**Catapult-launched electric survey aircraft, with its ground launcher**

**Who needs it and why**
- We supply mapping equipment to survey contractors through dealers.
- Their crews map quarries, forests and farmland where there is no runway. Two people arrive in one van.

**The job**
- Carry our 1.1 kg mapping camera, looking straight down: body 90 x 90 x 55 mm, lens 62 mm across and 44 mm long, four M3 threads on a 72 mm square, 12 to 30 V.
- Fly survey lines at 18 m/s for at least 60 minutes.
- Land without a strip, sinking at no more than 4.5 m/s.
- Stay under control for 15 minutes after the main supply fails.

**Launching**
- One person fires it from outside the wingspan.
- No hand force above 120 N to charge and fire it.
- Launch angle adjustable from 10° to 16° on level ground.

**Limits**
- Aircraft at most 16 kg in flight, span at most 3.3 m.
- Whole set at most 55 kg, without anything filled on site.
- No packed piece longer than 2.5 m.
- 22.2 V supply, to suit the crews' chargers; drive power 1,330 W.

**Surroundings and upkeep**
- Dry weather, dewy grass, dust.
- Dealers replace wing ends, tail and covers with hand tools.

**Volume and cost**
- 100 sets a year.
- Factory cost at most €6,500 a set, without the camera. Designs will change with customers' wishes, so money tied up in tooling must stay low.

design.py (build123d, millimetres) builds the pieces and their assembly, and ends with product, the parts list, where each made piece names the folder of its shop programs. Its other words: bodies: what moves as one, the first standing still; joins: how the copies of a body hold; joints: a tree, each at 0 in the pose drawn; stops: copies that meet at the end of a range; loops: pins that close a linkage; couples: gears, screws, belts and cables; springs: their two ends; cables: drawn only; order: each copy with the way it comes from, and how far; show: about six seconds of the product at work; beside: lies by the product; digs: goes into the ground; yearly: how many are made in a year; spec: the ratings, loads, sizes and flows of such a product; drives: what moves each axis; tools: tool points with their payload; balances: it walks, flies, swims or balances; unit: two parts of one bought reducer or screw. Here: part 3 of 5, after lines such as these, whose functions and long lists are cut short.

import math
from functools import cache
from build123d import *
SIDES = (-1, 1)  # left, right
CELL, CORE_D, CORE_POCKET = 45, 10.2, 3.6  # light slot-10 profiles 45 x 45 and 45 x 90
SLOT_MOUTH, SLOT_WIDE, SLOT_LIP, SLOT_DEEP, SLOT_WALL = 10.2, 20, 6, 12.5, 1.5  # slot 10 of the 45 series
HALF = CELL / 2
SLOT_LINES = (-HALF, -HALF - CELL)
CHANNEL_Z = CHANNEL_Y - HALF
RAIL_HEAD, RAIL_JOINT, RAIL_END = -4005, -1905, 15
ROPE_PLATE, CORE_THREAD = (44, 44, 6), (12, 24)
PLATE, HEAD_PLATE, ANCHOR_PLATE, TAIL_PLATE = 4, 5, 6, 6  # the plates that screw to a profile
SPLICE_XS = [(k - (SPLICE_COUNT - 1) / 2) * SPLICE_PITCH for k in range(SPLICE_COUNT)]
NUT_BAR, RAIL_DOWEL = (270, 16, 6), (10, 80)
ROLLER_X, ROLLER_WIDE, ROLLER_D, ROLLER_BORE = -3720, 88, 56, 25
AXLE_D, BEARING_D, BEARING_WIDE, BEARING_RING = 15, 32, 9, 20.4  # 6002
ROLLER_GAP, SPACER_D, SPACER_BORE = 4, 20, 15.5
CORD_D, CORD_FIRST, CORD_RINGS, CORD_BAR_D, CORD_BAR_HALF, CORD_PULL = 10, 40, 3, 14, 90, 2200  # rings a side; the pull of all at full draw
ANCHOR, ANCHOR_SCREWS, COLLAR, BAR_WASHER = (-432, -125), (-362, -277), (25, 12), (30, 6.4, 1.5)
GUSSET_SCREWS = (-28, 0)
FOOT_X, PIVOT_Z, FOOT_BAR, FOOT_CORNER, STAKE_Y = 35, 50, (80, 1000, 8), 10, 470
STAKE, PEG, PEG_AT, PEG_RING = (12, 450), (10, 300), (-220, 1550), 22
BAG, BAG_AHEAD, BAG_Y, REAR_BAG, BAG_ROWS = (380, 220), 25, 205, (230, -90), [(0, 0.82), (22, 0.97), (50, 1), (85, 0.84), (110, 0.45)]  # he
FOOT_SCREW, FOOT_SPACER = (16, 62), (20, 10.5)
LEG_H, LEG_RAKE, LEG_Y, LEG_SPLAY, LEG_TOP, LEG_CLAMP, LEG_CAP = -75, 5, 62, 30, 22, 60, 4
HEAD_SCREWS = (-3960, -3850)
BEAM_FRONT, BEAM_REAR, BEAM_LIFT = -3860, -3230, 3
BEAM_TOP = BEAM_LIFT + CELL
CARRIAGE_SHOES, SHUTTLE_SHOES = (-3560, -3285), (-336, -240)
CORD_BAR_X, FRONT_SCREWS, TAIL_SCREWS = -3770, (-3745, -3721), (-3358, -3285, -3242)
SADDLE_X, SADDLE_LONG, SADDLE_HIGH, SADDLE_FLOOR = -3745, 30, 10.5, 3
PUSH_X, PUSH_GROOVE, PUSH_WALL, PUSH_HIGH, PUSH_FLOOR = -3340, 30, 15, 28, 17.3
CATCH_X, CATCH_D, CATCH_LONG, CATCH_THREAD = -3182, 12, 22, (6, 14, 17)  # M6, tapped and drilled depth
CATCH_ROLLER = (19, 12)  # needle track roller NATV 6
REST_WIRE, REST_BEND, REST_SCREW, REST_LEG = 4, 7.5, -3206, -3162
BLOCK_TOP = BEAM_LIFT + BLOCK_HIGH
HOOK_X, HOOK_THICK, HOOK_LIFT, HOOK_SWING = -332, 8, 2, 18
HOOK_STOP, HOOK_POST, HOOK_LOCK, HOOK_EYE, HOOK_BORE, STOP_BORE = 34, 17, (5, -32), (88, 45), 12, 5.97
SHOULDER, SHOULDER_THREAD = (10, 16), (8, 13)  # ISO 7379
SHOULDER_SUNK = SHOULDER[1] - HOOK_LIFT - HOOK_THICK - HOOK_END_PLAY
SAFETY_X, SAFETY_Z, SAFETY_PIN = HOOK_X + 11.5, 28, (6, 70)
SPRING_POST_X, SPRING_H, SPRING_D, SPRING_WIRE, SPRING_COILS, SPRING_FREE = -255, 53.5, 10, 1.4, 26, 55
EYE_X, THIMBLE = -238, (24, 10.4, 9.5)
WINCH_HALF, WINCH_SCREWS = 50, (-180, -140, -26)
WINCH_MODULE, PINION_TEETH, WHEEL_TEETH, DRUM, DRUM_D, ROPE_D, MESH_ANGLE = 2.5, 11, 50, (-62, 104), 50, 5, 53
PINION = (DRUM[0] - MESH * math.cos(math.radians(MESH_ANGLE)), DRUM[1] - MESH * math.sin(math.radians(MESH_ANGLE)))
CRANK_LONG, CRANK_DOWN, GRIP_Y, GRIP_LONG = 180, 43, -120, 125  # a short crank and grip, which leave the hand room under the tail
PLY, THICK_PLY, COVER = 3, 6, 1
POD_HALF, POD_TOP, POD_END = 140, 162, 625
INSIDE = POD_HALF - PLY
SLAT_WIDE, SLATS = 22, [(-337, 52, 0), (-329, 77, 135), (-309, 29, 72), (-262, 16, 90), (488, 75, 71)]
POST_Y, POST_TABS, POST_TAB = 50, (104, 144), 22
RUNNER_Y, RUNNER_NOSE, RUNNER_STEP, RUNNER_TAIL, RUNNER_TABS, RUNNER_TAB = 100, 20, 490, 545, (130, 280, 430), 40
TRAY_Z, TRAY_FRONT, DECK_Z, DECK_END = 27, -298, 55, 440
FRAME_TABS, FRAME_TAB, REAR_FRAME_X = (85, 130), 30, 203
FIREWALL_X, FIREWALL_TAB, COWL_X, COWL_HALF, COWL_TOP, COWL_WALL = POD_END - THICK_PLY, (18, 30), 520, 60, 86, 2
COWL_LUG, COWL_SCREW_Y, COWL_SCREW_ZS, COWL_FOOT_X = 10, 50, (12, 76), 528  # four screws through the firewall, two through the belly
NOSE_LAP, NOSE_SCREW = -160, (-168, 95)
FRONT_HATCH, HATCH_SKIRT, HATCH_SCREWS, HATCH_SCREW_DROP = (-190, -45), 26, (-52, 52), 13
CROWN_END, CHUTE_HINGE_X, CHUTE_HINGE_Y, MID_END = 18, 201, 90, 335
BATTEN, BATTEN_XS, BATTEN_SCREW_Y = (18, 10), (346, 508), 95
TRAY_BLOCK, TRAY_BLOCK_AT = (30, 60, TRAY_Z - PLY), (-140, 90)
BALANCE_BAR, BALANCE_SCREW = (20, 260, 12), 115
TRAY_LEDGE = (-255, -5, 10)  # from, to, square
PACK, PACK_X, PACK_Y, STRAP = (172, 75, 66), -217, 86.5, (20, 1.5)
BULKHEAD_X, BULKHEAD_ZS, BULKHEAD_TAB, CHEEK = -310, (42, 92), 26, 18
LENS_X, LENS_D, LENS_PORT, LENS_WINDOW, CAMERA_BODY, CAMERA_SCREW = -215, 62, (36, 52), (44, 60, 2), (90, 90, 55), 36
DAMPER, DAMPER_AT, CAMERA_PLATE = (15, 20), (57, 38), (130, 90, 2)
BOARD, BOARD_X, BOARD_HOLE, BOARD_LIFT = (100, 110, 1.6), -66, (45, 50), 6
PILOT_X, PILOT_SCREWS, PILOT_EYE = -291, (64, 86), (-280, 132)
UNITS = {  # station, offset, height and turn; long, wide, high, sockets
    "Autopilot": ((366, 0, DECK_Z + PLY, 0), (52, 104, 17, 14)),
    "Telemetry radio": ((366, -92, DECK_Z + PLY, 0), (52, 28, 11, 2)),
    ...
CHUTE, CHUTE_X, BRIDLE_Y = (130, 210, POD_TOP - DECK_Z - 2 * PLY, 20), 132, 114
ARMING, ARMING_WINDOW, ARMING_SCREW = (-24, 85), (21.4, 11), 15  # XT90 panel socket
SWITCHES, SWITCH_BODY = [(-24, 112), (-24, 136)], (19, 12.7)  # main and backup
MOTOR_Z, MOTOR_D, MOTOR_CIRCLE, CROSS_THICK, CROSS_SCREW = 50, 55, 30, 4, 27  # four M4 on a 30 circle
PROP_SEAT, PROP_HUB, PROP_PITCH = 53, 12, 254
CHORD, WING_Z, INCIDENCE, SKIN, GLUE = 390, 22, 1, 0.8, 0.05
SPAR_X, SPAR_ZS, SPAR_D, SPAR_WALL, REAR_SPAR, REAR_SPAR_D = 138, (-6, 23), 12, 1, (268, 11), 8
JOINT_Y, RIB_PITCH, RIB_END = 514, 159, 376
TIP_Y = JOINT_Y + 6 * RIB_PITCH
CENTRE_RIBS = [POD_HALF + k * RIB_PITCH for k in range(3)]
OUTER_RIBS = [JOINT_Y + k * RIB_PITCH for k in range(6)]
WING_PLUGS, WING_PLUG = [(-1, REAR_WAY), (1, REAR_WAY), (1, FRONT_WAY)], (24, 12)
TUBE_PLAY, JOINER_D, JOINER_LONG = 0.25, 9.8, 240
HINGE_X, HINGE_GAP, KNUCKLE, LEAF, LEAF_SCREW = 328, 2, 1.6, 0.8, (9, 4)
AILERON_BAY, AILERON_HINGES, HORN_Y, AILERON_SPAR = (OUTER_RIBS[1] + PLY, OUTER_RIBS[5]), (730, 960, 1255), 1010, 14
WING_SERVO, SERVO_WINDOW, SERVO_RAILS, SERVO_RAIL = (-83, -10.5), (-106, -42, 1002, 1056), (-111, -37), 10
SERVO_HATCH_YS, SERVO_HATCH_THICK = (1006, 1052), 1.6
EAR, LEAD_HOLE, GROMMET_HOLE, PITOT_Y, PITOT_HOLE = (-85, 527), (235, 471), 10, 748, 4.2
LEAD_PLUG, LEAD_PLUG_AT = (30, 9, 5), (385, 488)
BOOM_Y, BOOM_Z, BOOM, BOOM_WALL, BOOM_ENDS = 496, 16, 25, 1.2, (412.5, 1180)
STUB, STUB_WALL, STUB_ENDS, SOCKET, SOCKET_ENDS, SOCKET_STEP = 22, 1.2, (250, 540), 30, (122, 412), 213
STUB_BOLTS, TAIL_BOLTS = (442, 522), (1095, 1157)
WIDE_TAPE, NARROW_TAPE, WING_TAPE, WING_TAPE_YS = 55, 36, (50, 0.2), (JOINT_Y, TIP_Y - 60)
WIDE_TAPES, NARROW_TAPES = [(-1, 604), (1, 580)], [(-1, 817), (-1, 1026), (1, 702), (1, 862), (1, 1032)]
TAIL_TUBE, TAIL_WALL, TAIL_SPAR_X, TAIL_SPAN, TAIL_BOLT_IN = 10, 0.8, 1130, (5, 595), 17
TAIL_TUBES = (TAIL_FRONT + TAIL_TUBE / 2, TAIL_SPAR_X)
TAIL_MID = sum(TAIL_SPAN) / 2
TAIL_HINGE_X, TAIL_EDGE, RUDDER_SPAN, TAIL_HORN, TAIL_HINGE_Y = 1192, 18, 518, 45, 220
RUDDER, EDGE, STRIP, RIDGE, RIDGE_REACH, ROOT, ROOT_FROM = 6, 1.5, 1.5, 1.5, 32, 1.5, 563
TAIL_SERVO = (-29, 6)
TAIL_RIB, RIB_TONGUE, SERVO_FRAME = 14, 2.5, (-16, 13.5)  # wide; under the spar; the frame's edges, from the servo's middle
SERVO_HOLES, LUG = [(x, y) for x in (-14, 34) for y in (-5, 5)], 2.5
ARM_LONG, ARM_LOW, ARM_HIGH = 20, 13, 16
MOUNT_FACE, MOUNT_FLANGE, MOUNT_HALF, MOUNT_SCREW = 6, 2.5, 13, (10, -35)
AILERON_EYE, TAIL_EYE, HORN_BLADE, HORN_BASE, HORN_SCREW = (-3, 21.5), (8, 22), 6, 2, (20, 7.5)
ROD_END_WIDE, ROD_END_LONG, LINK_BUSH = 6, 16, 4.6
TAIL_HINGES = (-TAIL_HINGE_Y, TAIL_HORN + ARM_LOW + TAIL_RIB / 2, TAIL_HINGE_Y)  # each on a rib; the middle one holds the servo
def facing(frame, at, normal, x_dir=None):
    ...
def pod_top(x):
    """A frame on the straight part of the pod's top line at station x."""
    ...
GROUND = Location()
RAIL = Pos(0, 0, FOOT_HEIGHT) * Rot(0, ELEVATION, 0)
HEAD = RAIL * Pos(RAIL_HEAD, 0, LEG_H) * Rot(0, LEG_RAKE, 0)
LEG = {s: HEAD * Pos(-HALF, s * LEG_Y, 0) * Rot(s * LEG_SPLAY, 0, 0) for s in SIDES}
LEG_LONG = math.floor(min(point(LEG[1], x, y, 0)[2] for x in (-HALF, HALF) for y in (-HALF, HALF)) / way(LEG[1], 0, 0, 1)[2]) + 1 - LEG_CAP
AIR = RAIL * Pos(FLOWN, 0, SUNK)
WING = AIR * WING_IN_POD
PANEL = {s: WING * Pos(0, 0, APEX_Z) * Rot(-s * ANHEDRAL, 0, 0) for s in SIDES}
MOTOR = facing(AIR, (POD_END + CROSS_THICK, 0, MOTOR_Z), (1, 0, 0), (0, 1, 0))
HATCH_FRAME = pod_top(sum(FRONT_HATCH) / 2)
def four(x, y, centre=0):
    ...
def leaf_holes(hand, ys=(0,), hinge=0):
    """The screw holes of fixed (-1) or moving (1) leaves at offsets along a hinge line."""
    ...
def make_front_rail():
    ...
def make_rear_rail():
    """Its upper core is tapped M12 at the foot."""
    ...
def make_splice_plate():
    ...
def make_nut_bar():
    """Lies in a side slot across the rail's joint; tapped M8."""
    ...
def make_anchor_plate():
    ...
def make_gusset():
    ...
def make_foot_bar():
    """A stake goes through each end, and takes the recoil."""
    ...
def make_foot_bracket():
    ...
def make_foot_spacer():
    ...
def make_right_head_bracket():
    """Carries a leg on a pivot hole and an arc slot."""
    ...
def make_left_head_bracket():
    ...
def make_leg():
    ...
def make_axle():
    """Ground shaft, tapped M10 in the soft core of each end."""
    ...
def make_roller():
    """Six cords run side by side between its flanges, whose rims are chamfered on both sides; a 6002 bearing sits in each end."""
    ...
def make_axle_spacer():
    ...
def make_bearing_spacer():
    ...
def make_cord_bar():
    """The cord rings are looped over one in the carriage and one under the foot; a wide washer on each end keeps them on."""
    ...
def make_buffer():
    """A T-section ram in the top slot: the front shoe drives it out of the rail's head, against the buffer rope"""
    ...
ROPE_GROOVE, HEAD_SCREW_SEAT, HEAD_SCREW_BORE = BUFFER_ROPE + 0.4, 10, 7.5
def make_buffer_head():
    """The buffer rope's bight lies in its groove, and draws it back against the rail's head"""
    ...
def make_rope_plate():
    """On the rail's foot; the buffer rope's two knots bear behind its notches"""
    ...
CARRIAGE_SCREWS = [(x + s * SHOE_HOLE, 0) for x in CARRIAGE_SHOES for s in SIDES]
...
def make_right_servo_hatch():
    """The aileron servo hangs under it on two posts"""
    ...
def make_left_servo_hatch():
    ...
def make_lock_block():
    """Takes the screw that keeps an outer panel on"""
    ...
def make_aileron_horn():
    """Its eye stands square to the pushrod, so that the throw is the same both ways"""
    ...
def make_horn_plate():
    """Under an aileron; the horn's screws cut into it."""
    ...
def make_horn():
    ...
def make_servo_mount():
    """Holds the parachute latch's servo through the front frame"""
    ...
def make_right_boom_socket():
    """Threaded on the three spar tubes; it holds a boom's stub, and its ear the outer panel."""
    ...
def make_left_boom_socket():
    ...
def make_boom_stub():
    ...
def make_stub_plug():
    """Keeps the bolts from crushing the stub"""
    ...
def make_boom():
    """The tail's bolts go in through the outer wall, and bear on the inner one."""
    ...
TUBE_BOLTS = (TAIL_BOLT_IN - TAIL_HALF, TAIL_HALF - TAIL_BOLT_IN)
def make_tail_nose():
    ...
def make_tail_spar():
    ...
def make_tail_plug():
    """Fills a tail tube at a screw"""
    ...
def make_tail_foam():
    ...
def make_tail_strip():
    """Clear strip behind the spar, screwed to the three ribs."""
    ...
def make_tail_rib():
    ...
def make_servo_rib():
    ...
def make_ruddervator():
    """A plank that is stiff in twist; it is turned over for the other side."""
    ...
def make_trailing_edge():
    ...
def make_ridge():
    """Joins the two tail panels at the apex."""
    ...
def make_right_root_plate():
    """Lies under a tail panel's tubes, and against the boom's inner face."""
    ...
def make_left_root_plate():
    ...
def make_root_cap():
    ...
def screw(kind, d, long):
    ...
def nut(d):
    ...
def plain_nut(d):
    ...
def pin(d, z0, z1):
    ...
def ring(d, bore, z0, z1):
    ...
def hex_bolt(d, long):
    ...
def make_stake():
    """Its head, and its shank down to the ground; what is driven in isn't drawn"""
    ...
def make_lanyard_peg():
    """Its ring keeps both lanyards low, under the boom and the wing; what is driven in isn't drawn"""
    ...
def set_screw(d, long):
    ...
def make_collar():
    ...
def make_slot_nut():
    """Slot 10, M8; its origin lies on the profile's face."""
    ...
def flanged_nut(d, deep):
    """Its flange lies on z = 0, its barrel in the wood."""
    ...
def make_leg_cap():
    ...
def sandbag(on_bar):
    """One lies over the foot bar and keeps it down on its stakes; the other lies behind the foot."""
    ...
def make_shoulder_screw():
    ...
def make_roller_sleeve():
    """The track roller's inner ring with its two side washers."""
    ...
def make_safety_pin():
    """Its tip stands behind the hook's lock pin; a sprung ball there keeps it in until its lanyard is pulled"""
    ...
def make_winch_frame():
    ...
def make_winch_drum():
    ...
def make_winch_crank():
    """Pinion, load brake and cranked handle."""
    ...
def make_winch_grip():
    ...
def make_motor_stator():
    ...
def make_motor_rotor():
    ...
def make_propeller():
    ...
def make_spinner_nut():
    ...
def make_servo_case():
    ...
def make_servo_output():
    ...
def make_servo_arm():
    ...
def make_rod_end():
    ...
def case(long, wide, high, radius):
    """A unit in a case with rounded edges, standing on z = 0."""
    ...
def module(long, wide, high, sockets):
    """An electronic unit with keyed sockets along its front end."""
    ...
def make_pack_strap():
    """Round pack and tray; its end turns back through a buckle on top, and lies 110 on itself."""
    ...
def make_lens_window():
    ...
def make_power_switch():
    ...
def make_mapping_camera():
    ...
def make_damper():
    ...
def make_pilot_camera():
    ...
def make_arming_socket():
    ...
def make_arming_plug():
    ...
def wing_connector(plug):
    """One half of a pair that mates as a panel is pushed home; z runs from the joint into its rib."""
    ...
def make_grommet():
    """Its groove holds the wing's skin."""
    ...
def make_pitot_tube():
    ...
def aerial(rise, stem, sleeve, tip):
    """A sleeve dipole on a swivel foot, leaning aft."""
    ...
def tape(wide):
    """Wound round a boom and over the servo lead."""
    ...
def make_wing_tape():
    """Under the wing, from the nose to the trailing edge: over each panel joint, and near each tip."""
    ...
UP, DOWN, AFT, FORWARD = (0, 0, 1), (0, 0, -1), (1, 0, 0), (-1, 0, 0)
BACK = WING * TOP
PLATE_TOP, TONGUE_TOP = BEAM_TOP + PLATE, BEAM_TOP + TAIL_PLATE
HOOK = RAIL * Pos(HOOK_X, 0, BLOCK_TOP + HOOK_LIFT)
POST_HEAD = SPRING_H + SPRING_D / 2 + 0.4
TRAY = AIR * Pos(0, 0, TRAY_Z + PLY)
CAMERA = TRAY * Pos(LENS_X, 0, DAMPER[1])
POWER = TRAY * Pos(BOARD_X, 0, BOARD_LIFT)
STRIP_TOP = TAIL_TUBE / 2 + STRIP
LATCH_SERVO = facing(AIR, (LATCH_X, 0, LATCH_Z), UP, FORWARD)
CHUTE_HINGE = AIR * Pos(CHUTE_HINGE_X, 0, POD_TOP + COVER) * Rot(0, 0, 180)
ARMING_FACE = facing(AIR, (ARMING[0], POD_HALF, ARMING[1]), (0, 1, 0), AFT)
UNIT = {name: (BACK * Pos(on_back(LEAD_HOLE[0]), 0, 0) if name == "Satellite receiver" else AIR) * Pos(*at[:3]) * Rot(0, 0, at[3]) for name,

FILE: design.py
RUDDERS = [PANEL[s] * Pos(TAIL_HINGE_X, s * TAIL_MID, STRIP_TOP) for s in SIDES]
HORNS = [BACK * Pos(0, s * HORN_Y, 0) for s in SIDES] + [at * Pos(0, s * TAIL_HORN, 0) for at, s in zip(RUDDERS, SIDES)]
LINKAGES = list(zip(HORNS, SIDES * 2, [WING_SERVO] * 2 + [TAIL_SERVO] * 2, [AFT] * 2 + [DOWN] * 2))
SERVOS = [facing(horn, (u, s * ARM_LOW, w), (0, -s, 0), body) for horn, s, (u, w), body in LINKAGES] + [LATCH_SERVO]
ARMS = [facing(horn, (u, s * ARM_LOW, w), (0, -s, 0), UP) for horn, s, (u, w), body in LINKAGES] + [LATCH_SERVO * Rot(0, 0, 180)]
ROD_OFFSET = HORN_BLADE / 2 + 0.2 + ROD_END_WIDE / 2
ROD_LONGS = [70, 70, 25, 25]


def rod_eyes(horn, s, servo, eye):
    """The frames of a pushrod's two ends, each looking at the other."""
    a, b = Vector(servo[0], -s * ROD_OFFSET, servo[1] + ARM_LONG), Vector(eye[0], -s * ROD_OFFSET, eye[1])
    return [facing(horn, a, (0, -s, 0), b - a), facing(horn, b, (0, -s, 0), a - b)]


EYES = [rod_eyes(horn, s, servo, eye) for (horn, s, servo, body), eye in zip(LINKAGES, [AILERON_EYE] * 2 + [TAIL_EYE] * 2)]
HINGES = [BACK * Pos(0, s * y, 0) for s in SIDES for y in AILERON_HINGES] + [at * Pos(0, s * y, 0) for at, s in zip(RUDDERS, SIDES) for y in TAIL_HINGES]
HINGES += [CHUTE_HINGE * Pos(0, y, 0) for y in CHUTE_HINGES]


def on_rail_sides(stations, lines=SLOT_LINES):
    return [facing(RAIL, (x, s * HALF, z), (0, s, 0), AFT) for s in SIDES for x in stations for z in lines]


def across(frame, x, y, z):
    """A left and a right frame, each with z outward."""
    return [facing(frame, (x, s * y, z), (0, s, 0), AFT) for s in SIDES]


def lifted(places, by):
    return [at * Pos(0, 0, by) for at in places]


def beneath(places, by):
    return [at * Pos(0, 0, -by) * Rot(180, 0, 0) for at in places]


def spread(frame, spots, z=0):
    return [frame * Pos(x, y, z) for x, y in spots]


def leaf_screws(hinges, hand):
    return [at for hinge in hinges for at in spread(hinge, leaf_holes(hand), LEAF)]


def handed_flip(s):
    """Turns a flat piece over for the left side."""
    return Rot(90 - 90 * s, 0, 0)


def boom_bolts(stations, y, out):
    return [facing(WING, (x, s * (BOOM_Y + y), BOOM_Z), (0, s * out, 0), AFT) for s in SIDES for x in stations]


def tube_bolts(v, w):
    return [PANEL[s] * Pos(x, s * (TAIL_MID + v), w) for s in SIDES for x in TAIL_TUBES]


ROLLERS = across(RAIL, ROLLER_X, HALF + ROLLER_GAP, SLOT_LINES[0])
BEARINGS = [at * Pos(0, 0, z) for at in ROLLERS for z in (0, ROLLER_WIDE - BEARING_WIDE)]
LEG_NUTS = [facing(LEG[s], (HALF, 0, z), AFT, UP) for s in SIDES for z in (0, -LEG_CLAMP)]
CORD_BARS = [ANCHOR, (CORD_BAR_X, BEAM_LIFT + HALF)]
COLLARS = [facing(RAIL, (x, s * y, z), (0, s, 0), FORWARD) for (x, z), y in zip(CORD_BARS, (HALF - COLLAR[1], HALF)) for s in SIDES]
BAR_ENDS = [at for x, z in CORD_BARS for at in across(RAIL, x, CORD_BAR_HALF, z)]
BEAM_NUTS = [RAIL * Pos(x, 0, BEAM_TOP) for x in FRONT_SCREWS + TAIL_SCREWS]
RAIL_FOOT = facing(RAIL, (RAIL_END, 0, SLOT_LINES[0]), AFT, (0, 1, 0))
CATCH = RAIL * Pos(CATCH_X, 0, BEAM_TOP - CATCH_ROLLER[1])
REST_CLAMP = RAIL * Pos(REST_SCREW, 0, TONGUE_TOP + REST_WIRE)
SAFETY = facing(RAIL, (SAFETY_X, HALF, SAFETY_Z), (0, 1, 0), AFT)
WINCH_NUTS = [RAIL * Pos(x, 0, 0) for x in WINCH_SCREWS]
CRANK = RAIL * Pos(PINION[0], 0, PINION[1]) * Rot(0, CRANK_DOWN, 0)
HATCH_BOLTS = [facing(AIR * HATCH_FRAME, (x, s * INSIDE, -HATCH_SCREW_DROP), (0, s, 0), AFT) for s in SIDES for x in HATCH_SCREWS]
MOUNT_BOLTS = [facing(LATCH_SERVO, (MOUNT_FACE - MOUNT_FLANGE, s * MOUNT_SCREW[0], MOUNT_SCREW[1]), FORWARD, UP) for s in SIDES]
RIB_BOLTS = [PANEL[s] * Pos(TAIL_SPAR_X, s * (TAIL_MID + y), STRIP_TOP) for s in SIDES for y in TAIL_HINGES]
HORN_BOLTS = [horn * Pos(HORN_SCREW[0], k * HORN_SCREW[1], HORN_BASE) for horn in HORNS for k in SIDES]
PILOT_BOLTS = [facing(AIR, (PILOT_X, -POD_HALF, z), (0, -1, 0), AFT) for z in PILOT_SCREWS]
ARMING_BOLTS = spread(ARMING_FACE, [(s * ARMING_SCREW, 0) for s in SIDES], 2)
NOSE_BOLTS = beneath([AIR * Pos(NOSE_SCREW[0], s * NOSE_SCREW[1], 0) for s in SIDES], 0)
COVER_BOLTS = [AIR * at for at in WALL_BLOCKS] + [AIR * pod_top(x) * Pos(0, s * BATTEN_SCREW_Y, 0) for x in BATTEN_XS for s in SIDES] + [AIR * at for at in SKIN_BLOCKS]
COWL_BOLTS = [facing(AIR, (POD_END, s * COWL_SCREW_Y, z), AFT, UP) for s in SIDES for z in COWL_SCREW_ZS] + beneath([AIR * Pos(COWL_FOOT_X, s * COWL_SCREW_Y, 0) for s in SIDES], 0)
LOCK_BLOCKS = [BACK * Pos(EAR[0], s * EAR[1], -SKIN - GLUE) for s in SIDES]
NOSE_SLAT = AIR * Pos(SLATS[0][0], 0, SLATS[0][1])
TAIL_PLUGS = [TUBE_BOLTS, sorted(TUBE_BOLTS + TAIL_HINGES)]
AERIALS = [WING * Pos(SOCKET_ENDS[1] - 9, s * (BOOM_Y + 7), BOOM_Z + SOCKET / 2) for s in SIDES]

PLACE = {
    "Foot bar": [Pos(FOOT_X, 0, 0)],
    "Foot bracket": [Pos(FOOT_X, 0, 0) * Rot(0, 0, a) for a in (180, 0)],
    "Foot screw": beneath(spread(GROUND, four(*FOOT_SCREW, FOOT_X)), 0),
    "Foot nut": spread(GROUND, four(*FOOT_SCREW, FOOT_X), FOOT_BAR[2] + PLATE),
    "Sandbag": [Pos(FOOT_X - BAG_AHEAD, BAG_Y, 0)],
    "Rear sandbag": [Pos(*REAR_BAG, 0) * Rot(0, 0, 90)],
    "Stake": [Pos(FOOT_X, s * STAKE_Y, FOOT_BAR[2]) for s in SIDES],
    "Lanyard peg": [Pos(*PEG_AT, 0)],
    "Foot spacer": [facing(GROUND, (FOOT_X, -HALF, PIVOT_Z), (0, 1, 0), AFT)],
    "Pivot bolt": across(GROUND, FOOT_X, HALF + 2 * PLATE, PIVOT_Z)[:1],
    "Pivot nut": across(GROUND, FOOT_X, HALF + 2 * PLATE, PIVOT_Z)[1:],
    "Front rail": [RAIL],
    "Rear rail": [RAIL],
    "Rail dowel": [facing(RAIL, (RAIL_JOINT - RAIL_DOWEL[1] / 2, 0, z), AFT, UP) for z in SLOT_LINES],
    "Splice plate": [RAIL * Pos(RAIL_JOINT, s * (HALF + PLATE / 2), -CELL) for s in SIDES],
    "Nut bar": lifted(on_rail_sides([RAIL_JOINT]), -SLOT_LIP),
    "Splice screw": lifted(on_rail_sides([RAIL_JOINT + x for x in SPLICE_XS]), PLATE),
    "Anchor plate": [RAIL * Pos(0, s * (HALF + ANCHOR_PLATE / 2), 0) for s in SIDES],
    "Gusset": [RAIL * Pos(0, s * (HALF + PLATE / 2), 0) for s in SIDES],
    "Left head bracket": [HEAD],
    "Right head bracket": [HEAD],
    "Rear slot nut": on_rail_sides(ANCHOR_SCREWS + GUSSET_SCREWS),
    "Rear plate screw": lifted(on_rail_sides(ANCHOR_SCREWS), ANCHOR_PLATE) + lifted(on_rail_sides(GUSSET_SCREWS), PLATE),
    "Head slot nut": on_rail_sides(HEAD_SCREWS, SLOT_LINES[1:]),
    "Head screw": lifted(on_rail_sides(HEAD_SCREWS, SLOT_LINES[1:]), HEAD_PLATE),
    "Leg": [LEG[s] for s in SIDES],
    "Leg cap": [LEG[s] * Pos(0, 0, -LEG_LONG) for s in SIDES],
    "Leg slot nut": LEG_NUTS,
    "Leg screw": lifted(LEG_NUTS, HEAD_PLATE),
    "Axle": [facing(RAIL, (ROLLER_X, 0, SLOT_LINES[0]), (0, 1, 0), AFT)],
    "Axle spacer": lifted(ROLLERS, -ROLLER_GAP),
    "Roller": ROLLERS,
    "Bearing inner ring": BEARINGS,
    "Bearing outer ring": BEARINGS,
    "Bearing spacer": lifted(ROLLERS, BEARING_WIDE),
    "Axle washer": lifted(ROLLERS, ROLLER_WIDE),
    "Axle screw": lifted(ROLLERS, ROLLER_WIDE + 2),
    "Cord bar": [RAIL * Pos(x, 0, z) for x, z in CORD_BARS],
    "Bar washer": BAR_ENDS,
    "Bar screw": lifted(BAR_ENDS, BAR_WASHER[2]),
    "Collar": COLLARS,
    "Collar screw": [facing(at, (CORD_BAR_D / 2 + 8, 0, COLLAR[1] / 2), AFT, UP) for at in COLLARS],
    "Buffer": [RAIL],
    "Buffer head": [RAIL * Pos(RAIL_HEAD, 0, CHANNEL_Z)],
    "Buffer screw": [facing(RAIL, (RAIL_HEAD - HEAD_SCREW_SEAT, 0, CHANNEL_Z), FORWARD, UP)],
    "Rope plate": [RAIL_FOOT],
    "Rope plate screw": lifted([RAIL_FOOT], ROPE_PLATE[2]),
    "Carriage beam": [RAIL],
    "Carriage shoe": [RAIL * Pos(x, 0, 0) for x in CARRIAGE_SHOES],
    "Carriage screw": spread(RAIL, CARRIAGE_SCREWS, BEAM_TOP - SLOT_DEEP),
    "Beam slot nut": BEAM_NUTS,
    "Front plate": [RAIL * Pos(0, 0, BEAM_TOP)],
    "Tail plate": [RAIL * Pos(0, 0, BEAM_TOP)],
    "Beam screw": lifted(BEAM_NUTS[:2], PLATE) + lifted(BEAM_NUTS[2:], TAIL_PLATE),
    "Saddle": spread(RAIL, [(SADDLE_X + SADDLE_LONG / 2, s * RUNNER_Y) for s in SIDES], PLATE_TOP),
    "Push block": spread(RAIL, [(PUSH_X - PUSH_GROOVE / 2, s * RUNNER_Y) for s in SIDES], TONGUE_TOP),
    "Saddle screw": beneath(spread(RAIL, saddle_screws(SADDLE_X + SADDLE_LONG / 2) + saddle_screws(PUSH_X - PUSH_GROOVE / 2), BEAM_TOP), 0),
    "Roller sleeve": [CATCH],
    "Catch roller": [CATCH],
    "Catch pin": [CATCH],
    "Catch screw": [RAIL * Pos(CATCH_X, 0, TONGUE_TOP)],
    "Blade rest": [RAIL],
    "Rest washer": [REST_CLAMP],
    "Rest screw": lifted([REST_CLAMP], 2),
    "Shuttle block": [RAIL],
    "Slide shoe": [RAIL * Pos(x, 0, 0) for x in SHUTTLE_SHOES],
    "Shuttle screw": spread(RAIL, SHUTTLE_SCREWS, BLOCK_TOP),
    "Hook washer": [HOOK * Pos(0, 0, -HOOK_LIFT)],
    "Release hook": [HOOK],
    "Hook bush": [HOOK],
    "Lock pin": [HOOK * Pos(*HOOK_LOCK, HOOK_THICK - 24)],
    "Shoulder screw": spread(RAIL, SHOULDER_SEATS, BLOCK_TOP - SHOULDER_SUNK),
    "Stop pin": [HOOK * Pos(HOOK_STOP, 0, HOOK_THICK - 24)],
    "Hook post": [RAIL * Pos(HOOK_X, HOOK_POST, POST_HEAD)],
    "Hook post nut": [HOOK * Pos(0, HOOK_POST, HOOK_THICK)],
    "Spring post": [RAIL * Pos(SPRING_POST_X, HOOK_POST, POST_HEAD)],
    "Spring post nut": [RAIL * Pos(SPRING_POST_X, HOOK_POST, BLOCK_TOP)],
    "Hook spring": [facing(RAIL, (HOOK_X + 2, HOOK_POST, SPRING_H), AFT, UP)],
    "Rope thimble": [RAIL * Pos(EYE_X, 0, BLOCK_TOP)],
    "Safety pin": [SAFETY],
    "Winch frame": [RAIL],
    "Winch drum": [RAIL * Pos(DRUM[0], 0, DRUM[1])],
    "Winch crank": [CRANK],
    "Winch grip": [facing(CRANK, (CRANK_LONG, GRIP_Y, 0), (0, -1, 0), AFT)],
    "Winch slot nut": WINCH_NUTS,
    "Winch screw": lifted(WINCH_NUTS, PLATE),

    "Belly": [AIR],
    "Left side": [AIR * Pos(0, PLY / 2 - POD_HALF, 0)],
    "Right side": [AIR * Pos(0, POD_HALF - PLY / 2, 0)],
    "Runner": [AIR * Pos(0, s * RUNNER_Y, 0) for s in SIDES],
    "Slat": [AIR * Pos(x, 0, z) * Rot(0, -angle, 0) for x, z, angle in SLATS],
    "Balance bar": [NOSE_SLAT * Pos(0, 0, PLY / 2)],
    "Balance screw": beneath(spread(NOSE_SLAT, [(0, s * BALANCE_SCREW) for s in SIDES]), PLY / 2),

    "Spar post": [AIR * Pos(0, s * POST_Y, 0) for s in SIDES],
    "Front frame": [AIR],
    "Rear frame": [AIR * Pos(REAR_FRAME_X, 0, 0)],
    "Deck": [AIR * Pos(0, 0, DECK_Z)],
    "Tray": [AIR * Pos(0, 0, TRAY_Z)],
    "Tray block": [AIR * Pos(TRAY_BLOCK_AT[0], s * TRAY_BLOCK_AT[1], PLY) for s in SIDES],
    "Pack stop": [TRAY * Pos(PACK_X + PACK[0] / 2, s * PACK_Y, 0) for s in SIDES],
    "Tray ledge": [AIR * Pos(0, s * (INSIDE - TRAY_LEDGE[2] / 2), TRAY_Z) for s in SIDES],
    "Pack bulkhead": [AIR * Pos(BULKHEAD_X, 0, sum(BULKHEAD_ZS) / 2)],
    "Bulkhead cheek": [AIR * Pos(BULKHEAD_X, s * (INSIDE - PLY / 2), sum(BULKHEAD_ZS) / 2) for s in SIDES],
    "Wall block": [AIR * at for at in WALL_BLOCKS],
    "Skin block": [AIR * at for at in SKIN_BLOCKS],
    "Batten": [AIR * pod_top(x) for x in BATTEN_XS],
    "Firewall": [AIR * Pos(FIREWALL_X, 0, 0)],
    "Firewall nut": beneath(spread(MOTOR, CROSS_SCREWS), CROSS_THICK + THICK_PLY),
    "Hatch nut": beneath(HATCH_BOLTS, 0),
    "Motor cowl": [AIR],
    "Cowl insert": lifted(COWL_BOLTS[:4], -THICK_PLY) + lifted(COWL_BOLTS[4:], -PLY),
    "Cowl screw": COWL_BOLTS,
    "Motor cross": [MOTOR],
    "Motor screw": beneath([MOTOR * Rot(0, 0, a) * Pos(MOTOR_CIRCLE / 2, 0, 0) for a in range(0, 360, 90)], CROSS_THICK),
    "Cross screw": spread(MOTOR, CROSS_SCREWS),
    "Motor stator": [MOTOR],
    "Motor rotor": [MOTOR],
    "Propeller": [MOTOR * Pos(0, 0, PROP_SEAT + PROP_HUB / 2)],
    "Spinner nut": [MOTOR * Pos(0, 0, PROP_SEAT + PROP_HUB)],
    "Nose skin": [AIR],
    "Lens window": [AIR * Pos(LENS_X, 0, -COVER)],
    "Hatch washer": lifted(HATCH_BOLTS, PLY),
    "Front hatch": [AIR * HATCH_FRAME],
    "Hatch screw": lifted(HATCH_BOLTS, PLY + 1 + COVER),
    "Crown skin": [AIR],
    "Parachute hatch": [AIR * Pos(0, 0, POD_TOP)],
    "Hatch frame": [AIR * Pos(0, 0, POD_TOP)],
    "Hatch hook": [AIR * Pos(0, 0, POD_TOP - PLY)],
    "Mid skin": [AIR],
    "Rear cover": [AIR * pod_top(MID_END)],
    "Cover nut": beneath(NOSE_BOLTS, PLY) + beneath(COVER_BOLTS, BATTEN[1]),
    "Nose screw": lifted(NOSE_BOLTS, COVER),
    "Cover screw": lifted(COVER_BOLTS, COVER),
    "Parachute": [AIR * Pos(CHUTE_X, 0, DECK_Z + PLY)],
    "Battery pack": [TRAY * Pos(PACK_X, s * PACK_Y, 0) for s in SIDES],
    "Pack strap": [TRAY * Pos(PACK_X, s * PACK_Y, 0) * Rot(0, 0, 90 - 90 * s) for s in SIDES],
    "Damper": spread(TRAY, four(*DAMPER_AT, LENS_X)),
    "Damper screw": beneath(spread(TRAY, four(*DAMPER_AT, LENS_X)), PLY) + spread(CAMERA, four(*DAMPER_AT), CAMERA_PLATE[2]),
    "Camera plate": [CAMERA],
    "Mapping camera": [CAMERA * Pos(0, 0, CAMERA_PLATE[2])],
    "Camera screw": beneath(spread(CAMERA, four(CAMERA_SCREW, CAMERA_SCREW)), 0),
    "Power board": [POWER],
    "Board spacer": spread(POWER, four(*BOARD_HOLE), -BOARD_LIFT),
    "Board screw": spread(POWER, four(*BOARD_HOLE), BOARD[2]),
    "Board nut": beneath(spread(POWER, four(*BOARD_HOLE)), BOARD_LIFT + PLY),
    **{name: [at] for name, at in UNIT.items()},
    "Arming socket": [ARMING_FACE],
    "Arming plug": [ARMING_FACE],
    "Arming screw": ARMING_BOLTS,
    "Arming nut": beneath(ARMING_BOLTS, 2 + PLY),
    "Power switch": [facing(AIR, (x, POD_HALF, z), (0, 1, 0), AFT) for x, z in SWITCHES],
    "Pilot bracket": [AIR * Pos(0, -INSIDE, 0)],
    "Pilot insert": lifted(PILOT_BOLTS, -PLY),
    "Pilot screw": PILOT_BOLTS,
    "Pilot camera": [AIR * Pos(PILOT_EYE[0], 6 - INSIDE, PILOT_EYE[1])],
    "Pilot camera screw": [facing(AIR, (PILOT_EYE[0] + s * 5, -INSIDE, PILOT_EYE[1]), (0, -1, 0), AFT) for s in SIDES],

    "Centre spar": [facing(WING, (SPAR_X, -JOINT_Y, z), (0, 1, 0), AFT) for z in SPAR_ZS],
    "Rear spar": [facing(WING, (REAR_SPAR[0], -JOINT_Y - 10, REAR_SPAR[1]), (0, 1, 0), AFT)],
    "Outer spar": [facing(WING, (SPAR_X, s * JOINT_Y, z), (0, s, 0), AFT) for s in SIDES for z in SPAR_ZS],
    "Joiner": [facing(WING, (SPAR_X, s * JOINT_Y, z), (0, s, 0), AFT) for s in SIDES for z in SPAR_ZS],
    "Rib": [WING * Pos(0, s * (y + PLY / 2), 0) for s in SIDES for y in CENTRE_RIBS + [JOINT_Y - PLY] + OUTER_RIBS[:2] + OUTER_RIBS[5:]],
    "Short rib": [WING * Pos(0, s * (y + PLY / 2), 0) for s in SIDES for y in OUTER_RIBS[2:5]],
    "Tip rib": [WING * Pos(0, s * (TIP_Y + PLY / 2), 0) for s in SIDES],
    "Spar web": [WING * Pos(SPAR_X, s * (y + (RIB_PITCH + PLY) / 2), sum(SPAR_ZS) / 2) for s in SIDES for y in CENTRE_RIBS[:2] + OUTER_RIBS],
    "Left centre skin": [WING],
    "Right centre skin": [WING],
    "Left outer skin": [WING],
    "Right outer skin": [WING],
    "Pitot block": [WING * Pos(0, PITOT_Y, 0)],
    "Pitot tube": [facing(WING, (0, PITOT_Y, 0), AFT, UP)],
    "Aileron spar": [BACK * Pos(0, s * sum(AILERON_BAY) / 2, 0) for s in SIDES],
    "Left aileron": [BACK],
    "Right aileron": [BACK],
    "Servo rail": [BACK * Pos(u, s * SERVO_RAIL_MID, -SKIN - GLUE - SERVO_RAIL / 2) for s in SIDES for u in SERVO_RAILS],
    "Left servo hatch": [BACK],
    "Right servo hatch": [BACK],
    "Servo hatch screw": [BACK * Pos(u, s * y, SERVO_HATCH_THICK) for s in SIDES for u, y in SERVO_HATCH_SCREWS],
    "Wing socket": [facing(WING, (x, s * JOINT_Y, z), (0, -s, 0), AFT) for s, (x, z) in WING_PLUGS],
    "Wing plug": [facing(WING, (x, s * JOINT_Y, z), (0, s, 0), AFT) for s, (x, z) in WING_PLUGS],
    "Grommet": [BACK * Pos(on_back(LEAD_HOLE[0]), s * LEAD_HOLE[1], 0) for s in SIDES],
    "Lead plug": [WING * Pos(LEAD_PLUG_AT[0], s * LEAD_PLUG_AT[1], BOOM_Z + SOCKET / 2) for s in SIDES],
    "Lock block": LOCK_BLOCKS,
    "Lock nut": beneath(LOCK_BLOCKS, BATTEN[1]),
    "Lock screw": [BACK * Pos(EAR[0], s * EAR[1], 4) for s in SIDES],
    "Left boom socket": [WING * Pos(0, -BOOM_Y, 0)],
    "Right boom socket": [WING * Pos(0, BOOM_Y, 0)],
    "Boom stub": [WING * Pos(0, s * BOOM_Y, BOOM_Z) for s in SIDES],
    "Stub plug": [WING * Pos(0, s * BOOM_Y, BOOM_Z) for s in SIDES],
    "Boom": [WING * Pos(0, s * BOOM_Y, BOOM_Z) * handed_flip(s) for s in SIDES],
    "Boom bolt": boom_bolts(STUB_BOLTS, BOOM / 2, 1),
    "Tail bolt": boom_bolts(TAIL_BOLTS, BOOM_WALL - BOOM / 2, 1),
    "Boom nut": boom_bolts(STUB_BOLTS, -BOOM / 2, -1) + boom_bolts(TAIL_BOLTS, -BOOM / 2 - ROOT, -1),
    "Wide tape": [WING * Pos(x, s * BOOM_Y, BOOM_Z) for s, x in WIDE_TAPES],
    "Narrow tape": [WING * Pos(x, s * BOOM_Y, BOOM_Z) for s, x in NARROW_TAPES],
    "Wing tape": [WING * Pos(0, s * y, 0) for s in SIDES for y in WING_TAPE_YS],
    "Telemetry aerial": AERIALS[:1],
    "Control aerial": AERIALS[1:],
    "Tail nose": [PANEL[s] * Pos(TAIL_TUBES[0], s * TAIL_MID, 0) for s in SIDES],
    "Tail spar": [PANEL[s] * Pos(TAIL_SPAR_X, s * TAIL_MID, 0) * handed_flip(s) for s in SIDES],
    "Tail plug": [PANEL[s] * Pos(x, s * (TAIL_MID + y), 0) for s in SIDES for x, bolts in zip(TAIL_TUBES, TAIL_PLUGS) for y in bolts],
    "Tail foam": [PANEL[s] * Pos(0, s * TAIL_MID, 0) for s in SIDES],
    "Tail strip": [PANEL[s] * Pos(0, s * TAIL_MID, STRIP_TOP - STRIP / 2) * handed_flip(s) for s in SIDES],
    "Tail rib": [PANEL[s] * Pos(0, s * (TAIL_MID + y), 0) for s in SIDES for y in TAIL_HINGES[::2]],
    "Servo rib": [PANEL[s] * Pos(0, s * (TAIL_MID + TAIL_HINGES[1]), 0) for s in SIDES],
    "Ruddervator": [at * Pos(0, 0, -RUDDER / 2) * handed_flip(s) for at, s in zip(RUDDERS, SIDES)],
    "Trailing edge": RUDDERS,
    "Ridge": [WING],
    "Left root plate": [WING],
    "Right root plate": [WING],
    "Root cap": [PANEL[s] * Pos(0, s * (TAIL_MID + TUBE_BOLTS[1]), TAIL_TUBE / 2) for s in SIDES],
    "Rib screw": RIB_BOLTS,
    "Tail screw": tube_bolts(TUBE_BOLTS[0], TAIL_TUBE / 2 + RIDGE),
    "Root screw": tube_bolts(TUBE_BOLTS[1], STRIP_TOP),
    "Tail nut": beneath(RIB_BOLTS, STRIP + TAIL_TUBE + RIB_TONGUE) + beneath(tube_bolts(TUBE_BOLTS[0], 0), TAIL_TUBE / 2) + beneath(tube_bolts(TUBE_BOLTS[1], 0), TAIL_TUBE / 2 + ROOT),

    "Servo case": SERVOS,
    "Servo output": SERVOS,
    "Servo arm": ARMS,
    "Arm screw": lifted(ARMS, ARM_HIGH),
    "Servo screw": [at for servo in SERVOS for at in spread(servo, SERVO_HOLES, LUG)],
    "Servo mount": [LATCH_SERVO],
    "Mount screw": MOUNT_BOLTS,
    "Mount nut": beneath(MOUNT_BOLTS, MOUNT_FLANGE + PLY),
    "Aileron horn": HORNS[:2],
    "Horn plate": HORNS[:2],
    "Horn": HORNS[2:],
    "Horn insert": [eyes[1] * Pos(0, 0, HORN_BLADE / 2 - ROD_OFFSET) for eyes in EYES],
    "Aileron horn screw": HORN_BOLTS[:4],
    "Tail horn screw": HORN_BOLTS[4:],
    "Tail horn nut": beneath(HORN_BOLTS[4:], HORN_BASE + RUDDER),
    "Rod end": [at for eyes in EYES for at in eyes],
    "Link bush": [at for eyes in EYES for at in eyes],
    "Link screw": [at * Pos(0, 0, ROD_END_WIDE / 2 + 0.2) for eyes in EYES for at in eyes],
    "Aileron rod": [a * Pos(((b.position - a.position).length + long) / 2, 0, 0) * Rot(0, 90, 0) for (a, b), long in zip(EYES[:2], ROD_LONGS)],
    "Tail rod": [a * Pos(((b.position - a.position).length + long) / 2, 0, 0) * Rot(0, 90, 0) for (a, b), long in zip(EYES[2:], ROD_LONGS[2:])],
    "Fixed leaf": HINGES,
    "Moving leaf": HINGES,
    "Fixed leaf screw": leaf_screws(HINGES[:12], -1),
    "Aileron leaf screw": leaf_screws(HINGES[:6], 1),
    "Tail leaf screw": leaf_screws(HINGES[6:12], 1),
    "Hatch leaf screw": leaf_screws(HINGES[12:], -1) + leaf_screws(HINGES[12:], 1),
    "Hatch leaf nut": beneath(leaf_screws(HINGES[12:], -1), LEAF + COVER) + beneath(leaf_screws(HINGES[12:], 1), LEAF + COVER + PLY),
}

if __name__ == "__main__":
    assembly = Compound(children=[
        *[at * make_foot_bar() for at in PLACE["Foot bar"]],  # Foot bar
        *[at * make_foot_bracket() for at in PLACE["Foot bracket"]],  # Foot bracket
        *[at * screw("ISO10642", 8, 25) for at in PLACE["Foot screw"]],  # Foot screw
        *[at * nut(8) for at in PLACE["Foot nut"]],  # Foot nut
        *[at * sandbag(True) for at in PLACE["Sandbag"]],  # Sandbag
        *[at * sandbag(False) for at in PLACE["Rear sandbag"]],  # Rear sandbag
        *[at * make_stake() for at in PLACE["Stake"]],  # Stake
        *[at * make_lanyard_peg() for at in PLACE["Lanyard peg"]],  # Lanyard peg
        *[at * make_foot_spacer() for at in PLACE["Foot spacer"]],  # Foot spacer
        *[at * hex_bolt(10, 80) for at in PLACE["Pivot bolt"]],  # Pivot bolt
        *[at * nut(10) for at in PLACE["Pivot nut"]],  # Pivot nut
        *[at * make_front_rail() for at in PLACE["Front rail"]],  # Front rail
        *[at * make_rear_rail() for at in PLACE["Rear rail"]],  # Rear rail
        *[at * pin(RAIL_DOWEL[0], 0, RAIL_DOWEL[1]) for at in PLACE["Rail dowel"]],  # Rail dowel
        *[at * make_splice_plate() for at in PLACE["Splice plate"]],  # Splice plate
        *[at * make_nut_bar() for at in PLACE["Nut bar"]],  # Nut bar
        *[at * screw("ISO7380", 8, 16) for at in PLACE["Splice screw"]],  # Splice screw
        *[at * make_anchor_plate() for at in PLACE["Anchor plate"]],  # Anchor plate
        *[at * make_gusset() for at in PLACE["Gusset"]],  # Gusset
        *[at * make_left_head_bracket() for at in PLACE["Left head bracket"]],  # Left head bracket
        *[at * make_right_head_bracket() for at in PLACE["Right head bracket"]],  # Right head bracket
        *[at * make_slot_nut() for at in PLACE["Rear slot nut"]],  # Rear slot nut
        *[at * screw("ISO7380", 8, 16) for at in PLACE["Rear plate screw"]],  # Rear plate screw
        *[at * make_slot_nut() for at in PLACE["Head slot nut"]],  # Head slot nut
        *[at * screw("ISO7380", 8, 16) for at in PLACE["Head screw"]],  # Head screw
        *[at * make_leg() for at in PLACE["Leg"]],  # Leg
        *[at * make_leg_cap() for at in PLACE["Leg cap"]],  # Leg cap
        *[at * make_slot_nut() for at in PLACE["Leg slot nut"]],  # Leg slot nut
        *[at * screw("ISO7380", 8, 16) for at in PLACE["Leg screw"]],  # Leg screw
        *[at * make_axle() for at in PLACE["Axle"]],  # Axle
        *[at * make_axle_spacer() for at in PLACE["Axle spacer"]],  # Axle spacer
        *[at * make_roller() for at in PLACE["Roller"]],  # Roller
        *[at * ring(BEARING_RING, AXLE_D, 0, BEARING_WIDE) for at in PLACE["Bearing inner ring"]],  # Bearing inner ring
        *[at * ring(BEARING_D, BEARING_RING + 0.1, 0, BEARING_WIDE) for at in PLACE["Bearing outer ring"]],  # Bearing outer ring
        *[at * make_bearing_spacer() for at in PLACE["Bearing spacer"]],  # Bearing spacer
        *[at * ring(20, 10.5, 0, 2) for at in PLACE["Axle washer"]],  # Axle washer
        *[at * screw("ISO7380", 10, 16) for at in PLACE["Axle screw"]],  # Axle screw
        *[at * make_cord_bar() for at in PLACE["Cord bar"]],  # Cord bar
        *[at * ring(*BAR_WASHER[:2], 0, BAR_WASHER[2]) for at in PLACE["Bar washer"]],  # Bar washer
        *[at * screw("ISO7380", 6, 12) for at in PLACE["Bar screw"]],  # Bar screw
        *[at * make_collar() for at in PLACE["Collar"]],  # Collar
        *[at * set_screw(6, 8) for at in PLACE["Collar screw"]],  # Collar screw
        *[at * make_buffer() for at in PLACE["Buffer"]],  # Buffer
        *[at * make_buffer_head() for at in PLACE["Buffer head"]],  # Buffer head
        *[at * screw("ISO4762", 4, 20) for at in PLACE["Buffer screw"]],  # Buffer screw
        *[at * make_rope_plate() for at in PLACE["Rope plate"]],  # Rope plate
        *[at * hex_bolt(12, 25) for at in PLACE["Rope plate screw"]],  # Rope plate screw
        *[at * make_carriage_beam() for at in PLACE["Carriage beam"]],  # Carriage beam
        *[at * make_carriage_shoe() for at in PLACE["Carriage shoe"]],  # Carriage shoe
        *[at * screw("ISO4762", 6, 40) for at in PLACE["Carriage screw"]],  # Carriage screw
        *[at * make_slot_nut() for at in PLACE["Beam slot nut"]],  # Beam slot nut
        *[at * make_front_plate() for at in PLACE["Front plate"]],  # Front plate
        *[at * make_tail_plate() for at in PLACE["Tail plate"]],  # Tail plate
        *[at * screw("ISO7380", 8, 16) for at in PLACE["Beam screw"]],  # Beam screw
        *[at * make_saddle() for at in PLACE["Saddle"]],  # Saddle
        *[at * make_push_block() for at in PLACE["Push block"]],  # Push block
        *[at * screw("ISO7380", 4, 12) for at in PLACE["Saddle screw"]],  # Saddle screw
        *[at * make_roller_sleeve() for at in PLACE["Roller sleeve"]],  # Roller sleeve
        *[at * ring(CATCH_ROLLER[0], 12.1, 0.5, CATCH_ROLLER[1] - 0.5) for at in PLACE["Catch roller"]],  # Catch roller
        *[at * make_catch_pin() for at in PLACE["Catch pin"]],  # Catch pin
        *[at * screw("ISO7380", 6, 30) for at in PLACE["Catch screw"]],  # Catch screw
        *[at * make_blade_rest() for at in PLACE["Blade rest"]],  # Blade rest
        *[at * ring(22, 6.6, 0, 2) for at in PLACE["Rest washer"]],  # Rest washer
        *[at * screw("ISO7380", 6, 12) for at in PLACE["Rest screw"]],  # Rest screw
        *[at * make_shuttle_block() for at in PLACE["Shuttle block"]],  # Shuttle block
        *[at * make_slide_shoe() for at in PLACE["Slide shoe"]],  # Slide shoe
        *[at * screw("ISO10642", 6, 45) for at in PLACE["Shuttle screw"]],  # Shuttle screw
        *[at * ring(20, 10.5, 0, HOOK_LIFT) for at in PLACE["Hook washer"]],  # Hook washer
        *[at * make_release_hook() for at in PLACE["Release hook"]],  # Release hook
        *[at * ring(HOOK_BORE + 0.04, SHOULDER[0] + 0.04, 0, HOOK_THICK) for at in PLACE["Hook bush"]],  # Hook bush
        *[at * pin(6, 0, 24) for at in PLACE["Lock pin"]],  # Lock pin
        *[at * make_shoulder_screw() for at in PLACE["Shoulder screw"]],  # Shoulder screw
        *[at * pin(6, 0, 24) for at in PLACE["Stop pin"]],  # Stop pin
        *[at * screw("ISO4762", 4, 20) for at in PLACE["Hook post"]],  # Hook post
        *[at * plain_nut(4) for at in PLACE["Hook post nut"]],  # Hook post nut
        *[at * screw("ISO4762", 4, 35) for at in PLACE["Spring post"]],  # Spring post
        *[at * plain_nut(4) for at in PLACE["Spring post nut"]],  # Spring post nut
        *[at * make_hook_spring() for at in PLACE["Hook spring"]],  # Hook spring
        *[at * ring(*THIMBLE[:2], 0, THIMBLE[2]) for at in PLACE["Rope thimble"]],  # Rope thimble
        *[at * make_safety_pin() for at in PLACE["Safety pin"]],  # Safety pin
        *[at * make_winch_frame() for at in PLACE["Winch frame"]],  # Winch frame
        *[at * make_winch_drum() for at in PLACE["Winch drum"]],  # Winch drum
        *[at * make_winch_crank() for at in PLACE["Winch crank"]],  # Winch crank
        *[at * make_winch_grip() for at in PLACE["Winch grip"]],  # Winch grip
        *[at * make_slot_nut() for at in PLACE["Winch slot nut"]],  # Winch slot nut
        *[at * screw("ISO7380", 8, 16) for at in PLACE["Winch screw"]],  # Winch screw
        *[at * make_belly() for at in PLACE["Belly"]],  # Belly
        *[at * make_left_side() for at in PLACE["Left side"]],  # Left side
        *[at * make_right_side() for at in PLACE["Right side"]],  # Right side
        *[at * make_runner() for at in PLACE["Runner"]],  # Runner
        *[at * make_slat() for at in PLACE["Slat"]],  # Slat
        *[at * make_balance_bar() for at in PLACE["Balance bar"]],  # Balance bar
        *[at * screw("ISO7380", 4, 10) for at in PLACE["Balance screw"]],  # Balance screw
        *[at * make_spar_post() for at in PLACE["Spar post"]],  # Spar post
        *[at * make_front_frame() for at in PLACE["Front frame"]],  # Front frame
        *[at * make_rear_frame() for at in PLACE["Rear frame"]],  # Rear frame
        *[at * make_deck() for at in PLACE["Deck"]],  # Deck
        *[at * make_tray() for at in PLACE["Tray"]],  # Tray
        *[at * make_tray_block() for at in PLACE["Tray block"]],  # Tray block
        *[at * make_pack_stop() for at in PLACE["Pack stop"]],  # Pack stop
        *[at * make_tray_ledge() for at in PLACE["Tray ledge"]],  # Tray ledge
        *[at * make_pack_bulkhead() for at in PLACE["Pack bulkhead"]],  # Pack bulkhead
        *[at * make_bulkhead_cheek() for at in PLACE["Bulkhead cheek"]],  # Bulkhead cheek
        *[at * make_wall_block() for at in PLACE["Wall block"]],  # Wall block
        *[at * make_skin_block() for at in PLACE["Skin block"]],  # Skin block
        *[at * make_batten() for at in PLACE["Batten"]],  # Batten
        *[at * make_firewall() for at in PLACE["Firewall"]],  # Firewall
        *[at * flanged_nut(4, 5.5) for at in PLACE["Firewall nut"]],  # Firewall nut
        *[at * flanged_nut(3, 2.8) for at in PLACE["Hatch nut"]],  # Hatch nut
        *[at * make_motor_cowl() for at in PLACE["Motor cowl"]],  # Motor cowl
        *[at * ring(4, 3, -4, 0) for at in PLACE["Cowl insert"]],  # Cowl insert
        *[at * screw("ISO7380", 3, 12) for at in PLACE["Cowl screw"]],  # Cowl screw
        *[at * make_motor_cross() for at in PLACE["Motor cross"]],  # Motor cross
        *[at * screw("ISO10642", 4, 10) for at in PLACE["Motor screw"]],  # Motor screw
        *[at * screw("ISO7380", 4, 12) for at in PLACE["Cross screw"]],  # Cross screw
        *[at * make_motor_stator() for at in PLACE["Motor stator"]],  # Motor stator
        *[at * make_motor_rotor() for at in PLACE["Motor rotor"]],  # Motor rotor
        *[at * make_propeller() for at in PLACE["Propeller"]],  # Propeller
        *[at * make_spinner_nut() for at in PLACE["Spinner nut"]],  # Spinner nut
        *[at * make_nose_skin() for at in PLACE["Nose skin"]],  # Nose skin
        *[at * make_lens_window() for at in PLACE["Lens window"]],  # Lens window
        *[at * ring(9, 3.2, 0, 1) for at in PLACE["Hatch washer"]],  # Hatch washer
        *[at * make_front_hatch() for at in PLACE["Front hatch"]],  # Front hatch
        *[at * screw("ISO7380", 3, 6) for at in PLACE["Hatch screw"]],  # Hatch screw
        *[at * make_crown_skin() for at in PLACE["Crown skin"]],  # Crown skin
        *[at * make_parachute_hatch() for at in PLACE["Parachute hatch"]],  # Parachute hatch
        *[at * make_hatch_frame() for at in PLACE["Hatch frame"]],  # Hatch frame
        *[at * make_hatch_hook() for at in PLACE["Hatch hook"]],  # Hatch hook
        *[at * make_mid_skin() for at in PLACE["Mid skin"]],  # Mid skin
        *[at * make_rear_cover() for at in PLACE["Rear cover"]],  # Rear cover
        *[at * flanged_nut(3, 2.8) for at in PLACE["Cover nut"]],  # Cover nut
        *[at * screw("ISO7380", 3, 6) for at in PLACE["Nose screw"]],  # Nose screw
        *[at * screw("ISO7380", 3, 12) for at in PLACE["Cover screw"]],  # Cover screw
        *[at * case(*CHUTE) for at in PLACE["Parachute"]],  # Parachute
        *[at * case(*PACK, 4) for at in PLACE["Battery pack"]],  # Battery pack
        *[at * make_pack_strap() for at in PLACE["Pack strap"]],  # Pack strap
        *[at * make_damper() for at in PLACE["Damper"]],  # Damper
        *[at * screw("ISO7380", 4, 8) for at in PLACE["Damper screw"]],  # Damper screw
        *[at * make_camera_plate() for at in PLACE["Camera plate"]],  # Camera plate
        *[at * make_mapping_camera() for at in PLACE["Mapping camera"]],  # Mapping camera
        *[at * screw("ISO7380", 3, 8) for at in PLACE["Camera screw"]],  # Camera screw
        *[at * make_power_board() for at in PLACE["Power board"]],  # Power board
        *[at * ring(8, 3.2, 0, BOARD_LIFT) for at in PLACE["Board spacer"]],  # Board spacer
        *[at * screw("ISO7380", 3, 12) for at in PLACE["Board screw"]],  # Board screw
        *[at * flanged_nut(3, 2.8) for at in PLACE["Board nut"]],  # Board nut
        *[at * module(*UNITS["Autopilot"][1]) for at in PLACE["Autopilot"]],  # Autopilot
        *[at * module(*UNITS["Telemetry radio"][1]) for at in PLACE["Telemetry radio"]],  # Telemetry radio
        *[at * module(*UNITS["Control receiver"][1]) for at in PLACE["Control receiver"]],  # Control receiver
        *[at * module(*UNITS["Satellite receiver"][1]) for at in PLACE["Satellite receiver"]],  # Satellite receiver
        *[at * module(*UNITS["Video transmitter"][1]) for at in PLACE["Video transmitter"]],  # Video transmitter
        *[at * module(*UNITS["Backup pack"][1]) for at in PLACE["Backup pack"]],  # Backup pack
        *[at * module(*UNITS["Motor controller"][1]) for at in PLACE["Motor controller"]],  # Motor controller
        *[at * make_arming_socket() for at in PLACE["Arming socket"]],  # Arming socket
        *[at * make_arming_plug() for at in PLACE["Arming plug"]],  # Arming plug
        *[at * screw("ISO7380", 3, 10) for at in PLACE["Arming screw"]],  # Arming screw
        *[at * nut(3) for at in PLACE["Arming nut"]],  # Arming nut
        *[at * make_power_switch() for at in PLACE["Power switch"]],  # Power switch
        *[at * make_pilot_bracket() for at in PLACE["Pilot bracket"]],  # Pilot bracket
        *[at * ring(4, 3, -4, 0) for at in PLACE["Pilot insert"]],  # Pilot insert
        *[at * screw("ISO7380", 3, 8) for at in PLACE["Pilot screw"]],  # Pilot screw
        *[at * make_pilot_camera() for at in PLACE["Pilot camera"]],  # Pilot camera
        *[at * screw("ISO4762", 2, 10) for at in PLACE["Pilot camera screw"]],  # Pilot camera screw
        *[at * make_centre_spar() for at in PLACE["Centre spar"]],  # Centre spar
        *[at * make_rear_spar() for at in PLACE["Rear spar"]],  # Rear spar
        *[at * make_outer_spar() for at in PLACE["Outer spar"]],  # Outer spar
        *[at * pin(JOINER_D, -JOINER_LONG / 2, JOINER_LONG / 2) for at in PLACE["Joiner"]],  # Joiner
        *[at * make_rib() for at in PLACE["Rib"]],  # Rib
        *[at * make_short_rib() for at in PLACE["Short rib"]],  # Short rib
        *[at * make_tip_rib() for at in PLACE["Tip rib"]],  # Tip rib
        *[at * make_spar_web() for at in PLACE["Spar web"]],  # Spar web
        *[at * make_left_centre_skin() for at in PLACE["Left centre skin"]],  # Left centre skin
        *[at * make_right_centre_skin() for at in PLACE["Right centre skin"]],  # Right centre skin
        *[at * make_left_outer_skin() for at in PLACE["Left outer skin"]],  # Left outer skin
        *[at * make_right_outer_skin() for at in PLACE["Right outer skin"]],  # Right outer skin
        *[at * make_pitot_block() for at in PLACE["Pitot block"]],  # Pitot block
        *[at * make_pitot_tube() for at in PLACE["Pitot tube"]],  # Pitot tube
        *[at * make_aileron_spar() for at in PLACE["Aileron spar"]],  # Aileron spar
        *[at * make_left_aileron() for at in PLACE["Left aileron"]],  # Left aileron
        *[at * make_right_aileron() for at in PLACE["Right aileron"]],  # Right aileron
        *[at * make_servo_rail() for at in PLACE["Servo rail"]],  # Servo rail
        *[at * make_left_servo_hatch() for at in PLACE["Left servo hatch"]],  # Left servo hatch
        *[at * make_right_servo_hatch() for at in PLACE["Right servo hatch"]],  # Right servo hatch
        *[at * screw("TAPPING", 2.2, 9.5) for at in PLACE["Servo hatch screw"]],  # Servo hatch screw
        *[at * wing_connector(False) for at in PLACE["Wing socket"]],  # Wing socket
        *[at * wing_connector(True) for at in PLACE["Wing plug"]],  # Wing plug
        *[at * make_grommet() for at in PLACE["Grommet"]],  # Grommet
        *[at * case(*LEAD_PLUG, 1) for at in PLACE["Lead plug"]],  # Lead plug
        *[at * make_lock_block() for at in PLACE["Lock block"]],  # Lock block
        *[at * flanged_nut(3, 2.8) for at in PLACE["Lock nut"]],  # Lock nut
        *[at * screw("ISO7380", 3, 16) for at in PLACE["Lock screw"]],  # Lock screw
        *[at * make_left_boom_socket() for at in PLACE["Left boom socket"]],  # Left boom socket
        *[at * make_right_boom_socket() for at in PLACE["Right boom socket"]],  # Right boom socket

        *[at * make_boom_stub() for at in PLACE["Boom stub"]],  # Boom stub
        *[at * make_stub_plug() for at in PLACE["Stub plug"]],  # Stub plug
        *[at * make_boom() for at in PLACE["Boom"]],  # Boom
        *[at * screw("ISO7380", 4, 32) for at in PLACE["Boom bolt"]],  # Boom bolt
        *[at * screw("ISO7380", 4, 10) for at in PLACE["Tail bolt"]],  # Tail bolt
        *[at * nut(4) for at in PLACE["Boom nut"]],  # Boom nut
        *[at * tape(WIDE_TAPE) for at in PLACE["Wide tape"]],  # Wide tape
        *[at * tape(NARROW_TAPE) for at in PLACE["Narrow tape"]],  # Narrow tape
        *[at * make_wing_tape() for at in PLACE["Wing tape"]],  # Wing tape
        *[at * aerial(22, 66, 90, 58) for at in PLACE["Telemetry aerial"]],  # Telemetry aerial
        *[at * aerial(32, 52, 32, 6) for at in PLACE["Control aerial"]],  # Control aerial
        *[at * make_tail_nose() for at in PLACE["Tail nose"]],  # Tail nose
        *[at * make_tail_spar() for at in PLACE["Tail spar"]],  # Tail spar
        *[at * make_tail_plug() for at in PLACE["Tail plug"]],  # Tail plug
        *[at * make_tail_foam() for at in PLACE["Tail foam"]],  # Tail foam
        *[at * make_tail_strip() for at in PLACE["Tail strip"]],  # Tail strip
        *[at * make_tail_rib() for at in PLACE["Tail rib"]],  # Tail rib
        *[at * make_servo_rib() for at in PLACE["Servo rib"]],  # Servo rib
        *[at * make_ruddervator() for at in PLACE["Ruddervator"]],  # Ruddervator
        *[at * make_trailing_edge() for at in PLACE["Trailing edge"]],  # Trailing edge
        *[at * make_ridge() for at in PLACE["Ridge"]],  # Ridge
        *[at * make_left_root_plate() for at in PLACE["Left root plate"]],  # Left root plate
        *[at * make_right_root_plate() for at in PLACE["Right root plate"]],  # Right root plate
        *[at * make_root_cap() for at in PLACE["Root cap"]],  # Root cap
        *[at * screw("ISO7380", 3, 20) for at in PLACE["Rib screw"]],  # Rib screw
        *[at * screw("ISO7380", 3, 20) for at in PLACE["Tail screw"]],  # Tail screw
        *[at * screw("ISO7380", 3, 20) for at in PLACE["Root screw"]],  # Root screw
        *[at * nut(3) for at in PLACE["Tail nut"]],  # Tail nut
        *[at * make_servo_case() for at in PLACE["Servo case"]],  # Servo case
        *[at * make_servo_output() for at in PLACE["Servo output"]],  # Servo output
        *[at * make_servo_arm() for at in PLACE["Servo arm"]],  # Servo arm
        *[at * screw("ISO7380", 3, 6) for at in PLACE["Arm screw"]],  # Arm screw
        *[at * screw("TAPPING", 2.9, 9.5) for at in PLACE["Servo screw"]],  # Servo screw
        *[at * make_servo_mount() for at in PLACE["Servo mount"]],  # Servo mount
        *[at * screw("ISO7380", 3, 10) for at in PLACE["Mount screw"]],  # Mount screw
        *[at * nut(3) for at in PLACE["Mount nut"]],  # Mount nut
        *[at * make_aileron_horn() for at in PLACE["Aileron horn"]],  # Aileron horn
        *[at * make_horn_plate() for at in PLACE["Horn plate"]],  # Horn plate
        *[at * make_horn() for at in PLACE["Horn"]],  # Horn
        *[at * ring(4, 3, -4, 0) for at in PLACE["Horn insert"]],  # Horn insert
        *[at * screw("TAPPING", 2.2, 16) for at in PLACE["Aileron horn screw"]],  # Aileron horn screw
        *[at * screw("ISO7380", 2.5, 12) for at in PLACE["Tail horn screw"]],  # Tail horn screw
        *[at * nut(2.5) for at in PLACE["Tail horn nut"]],  # Tail horn nut
        *[at * make_rod_end() for at in PLACE["Rod end"]],  # Rod end
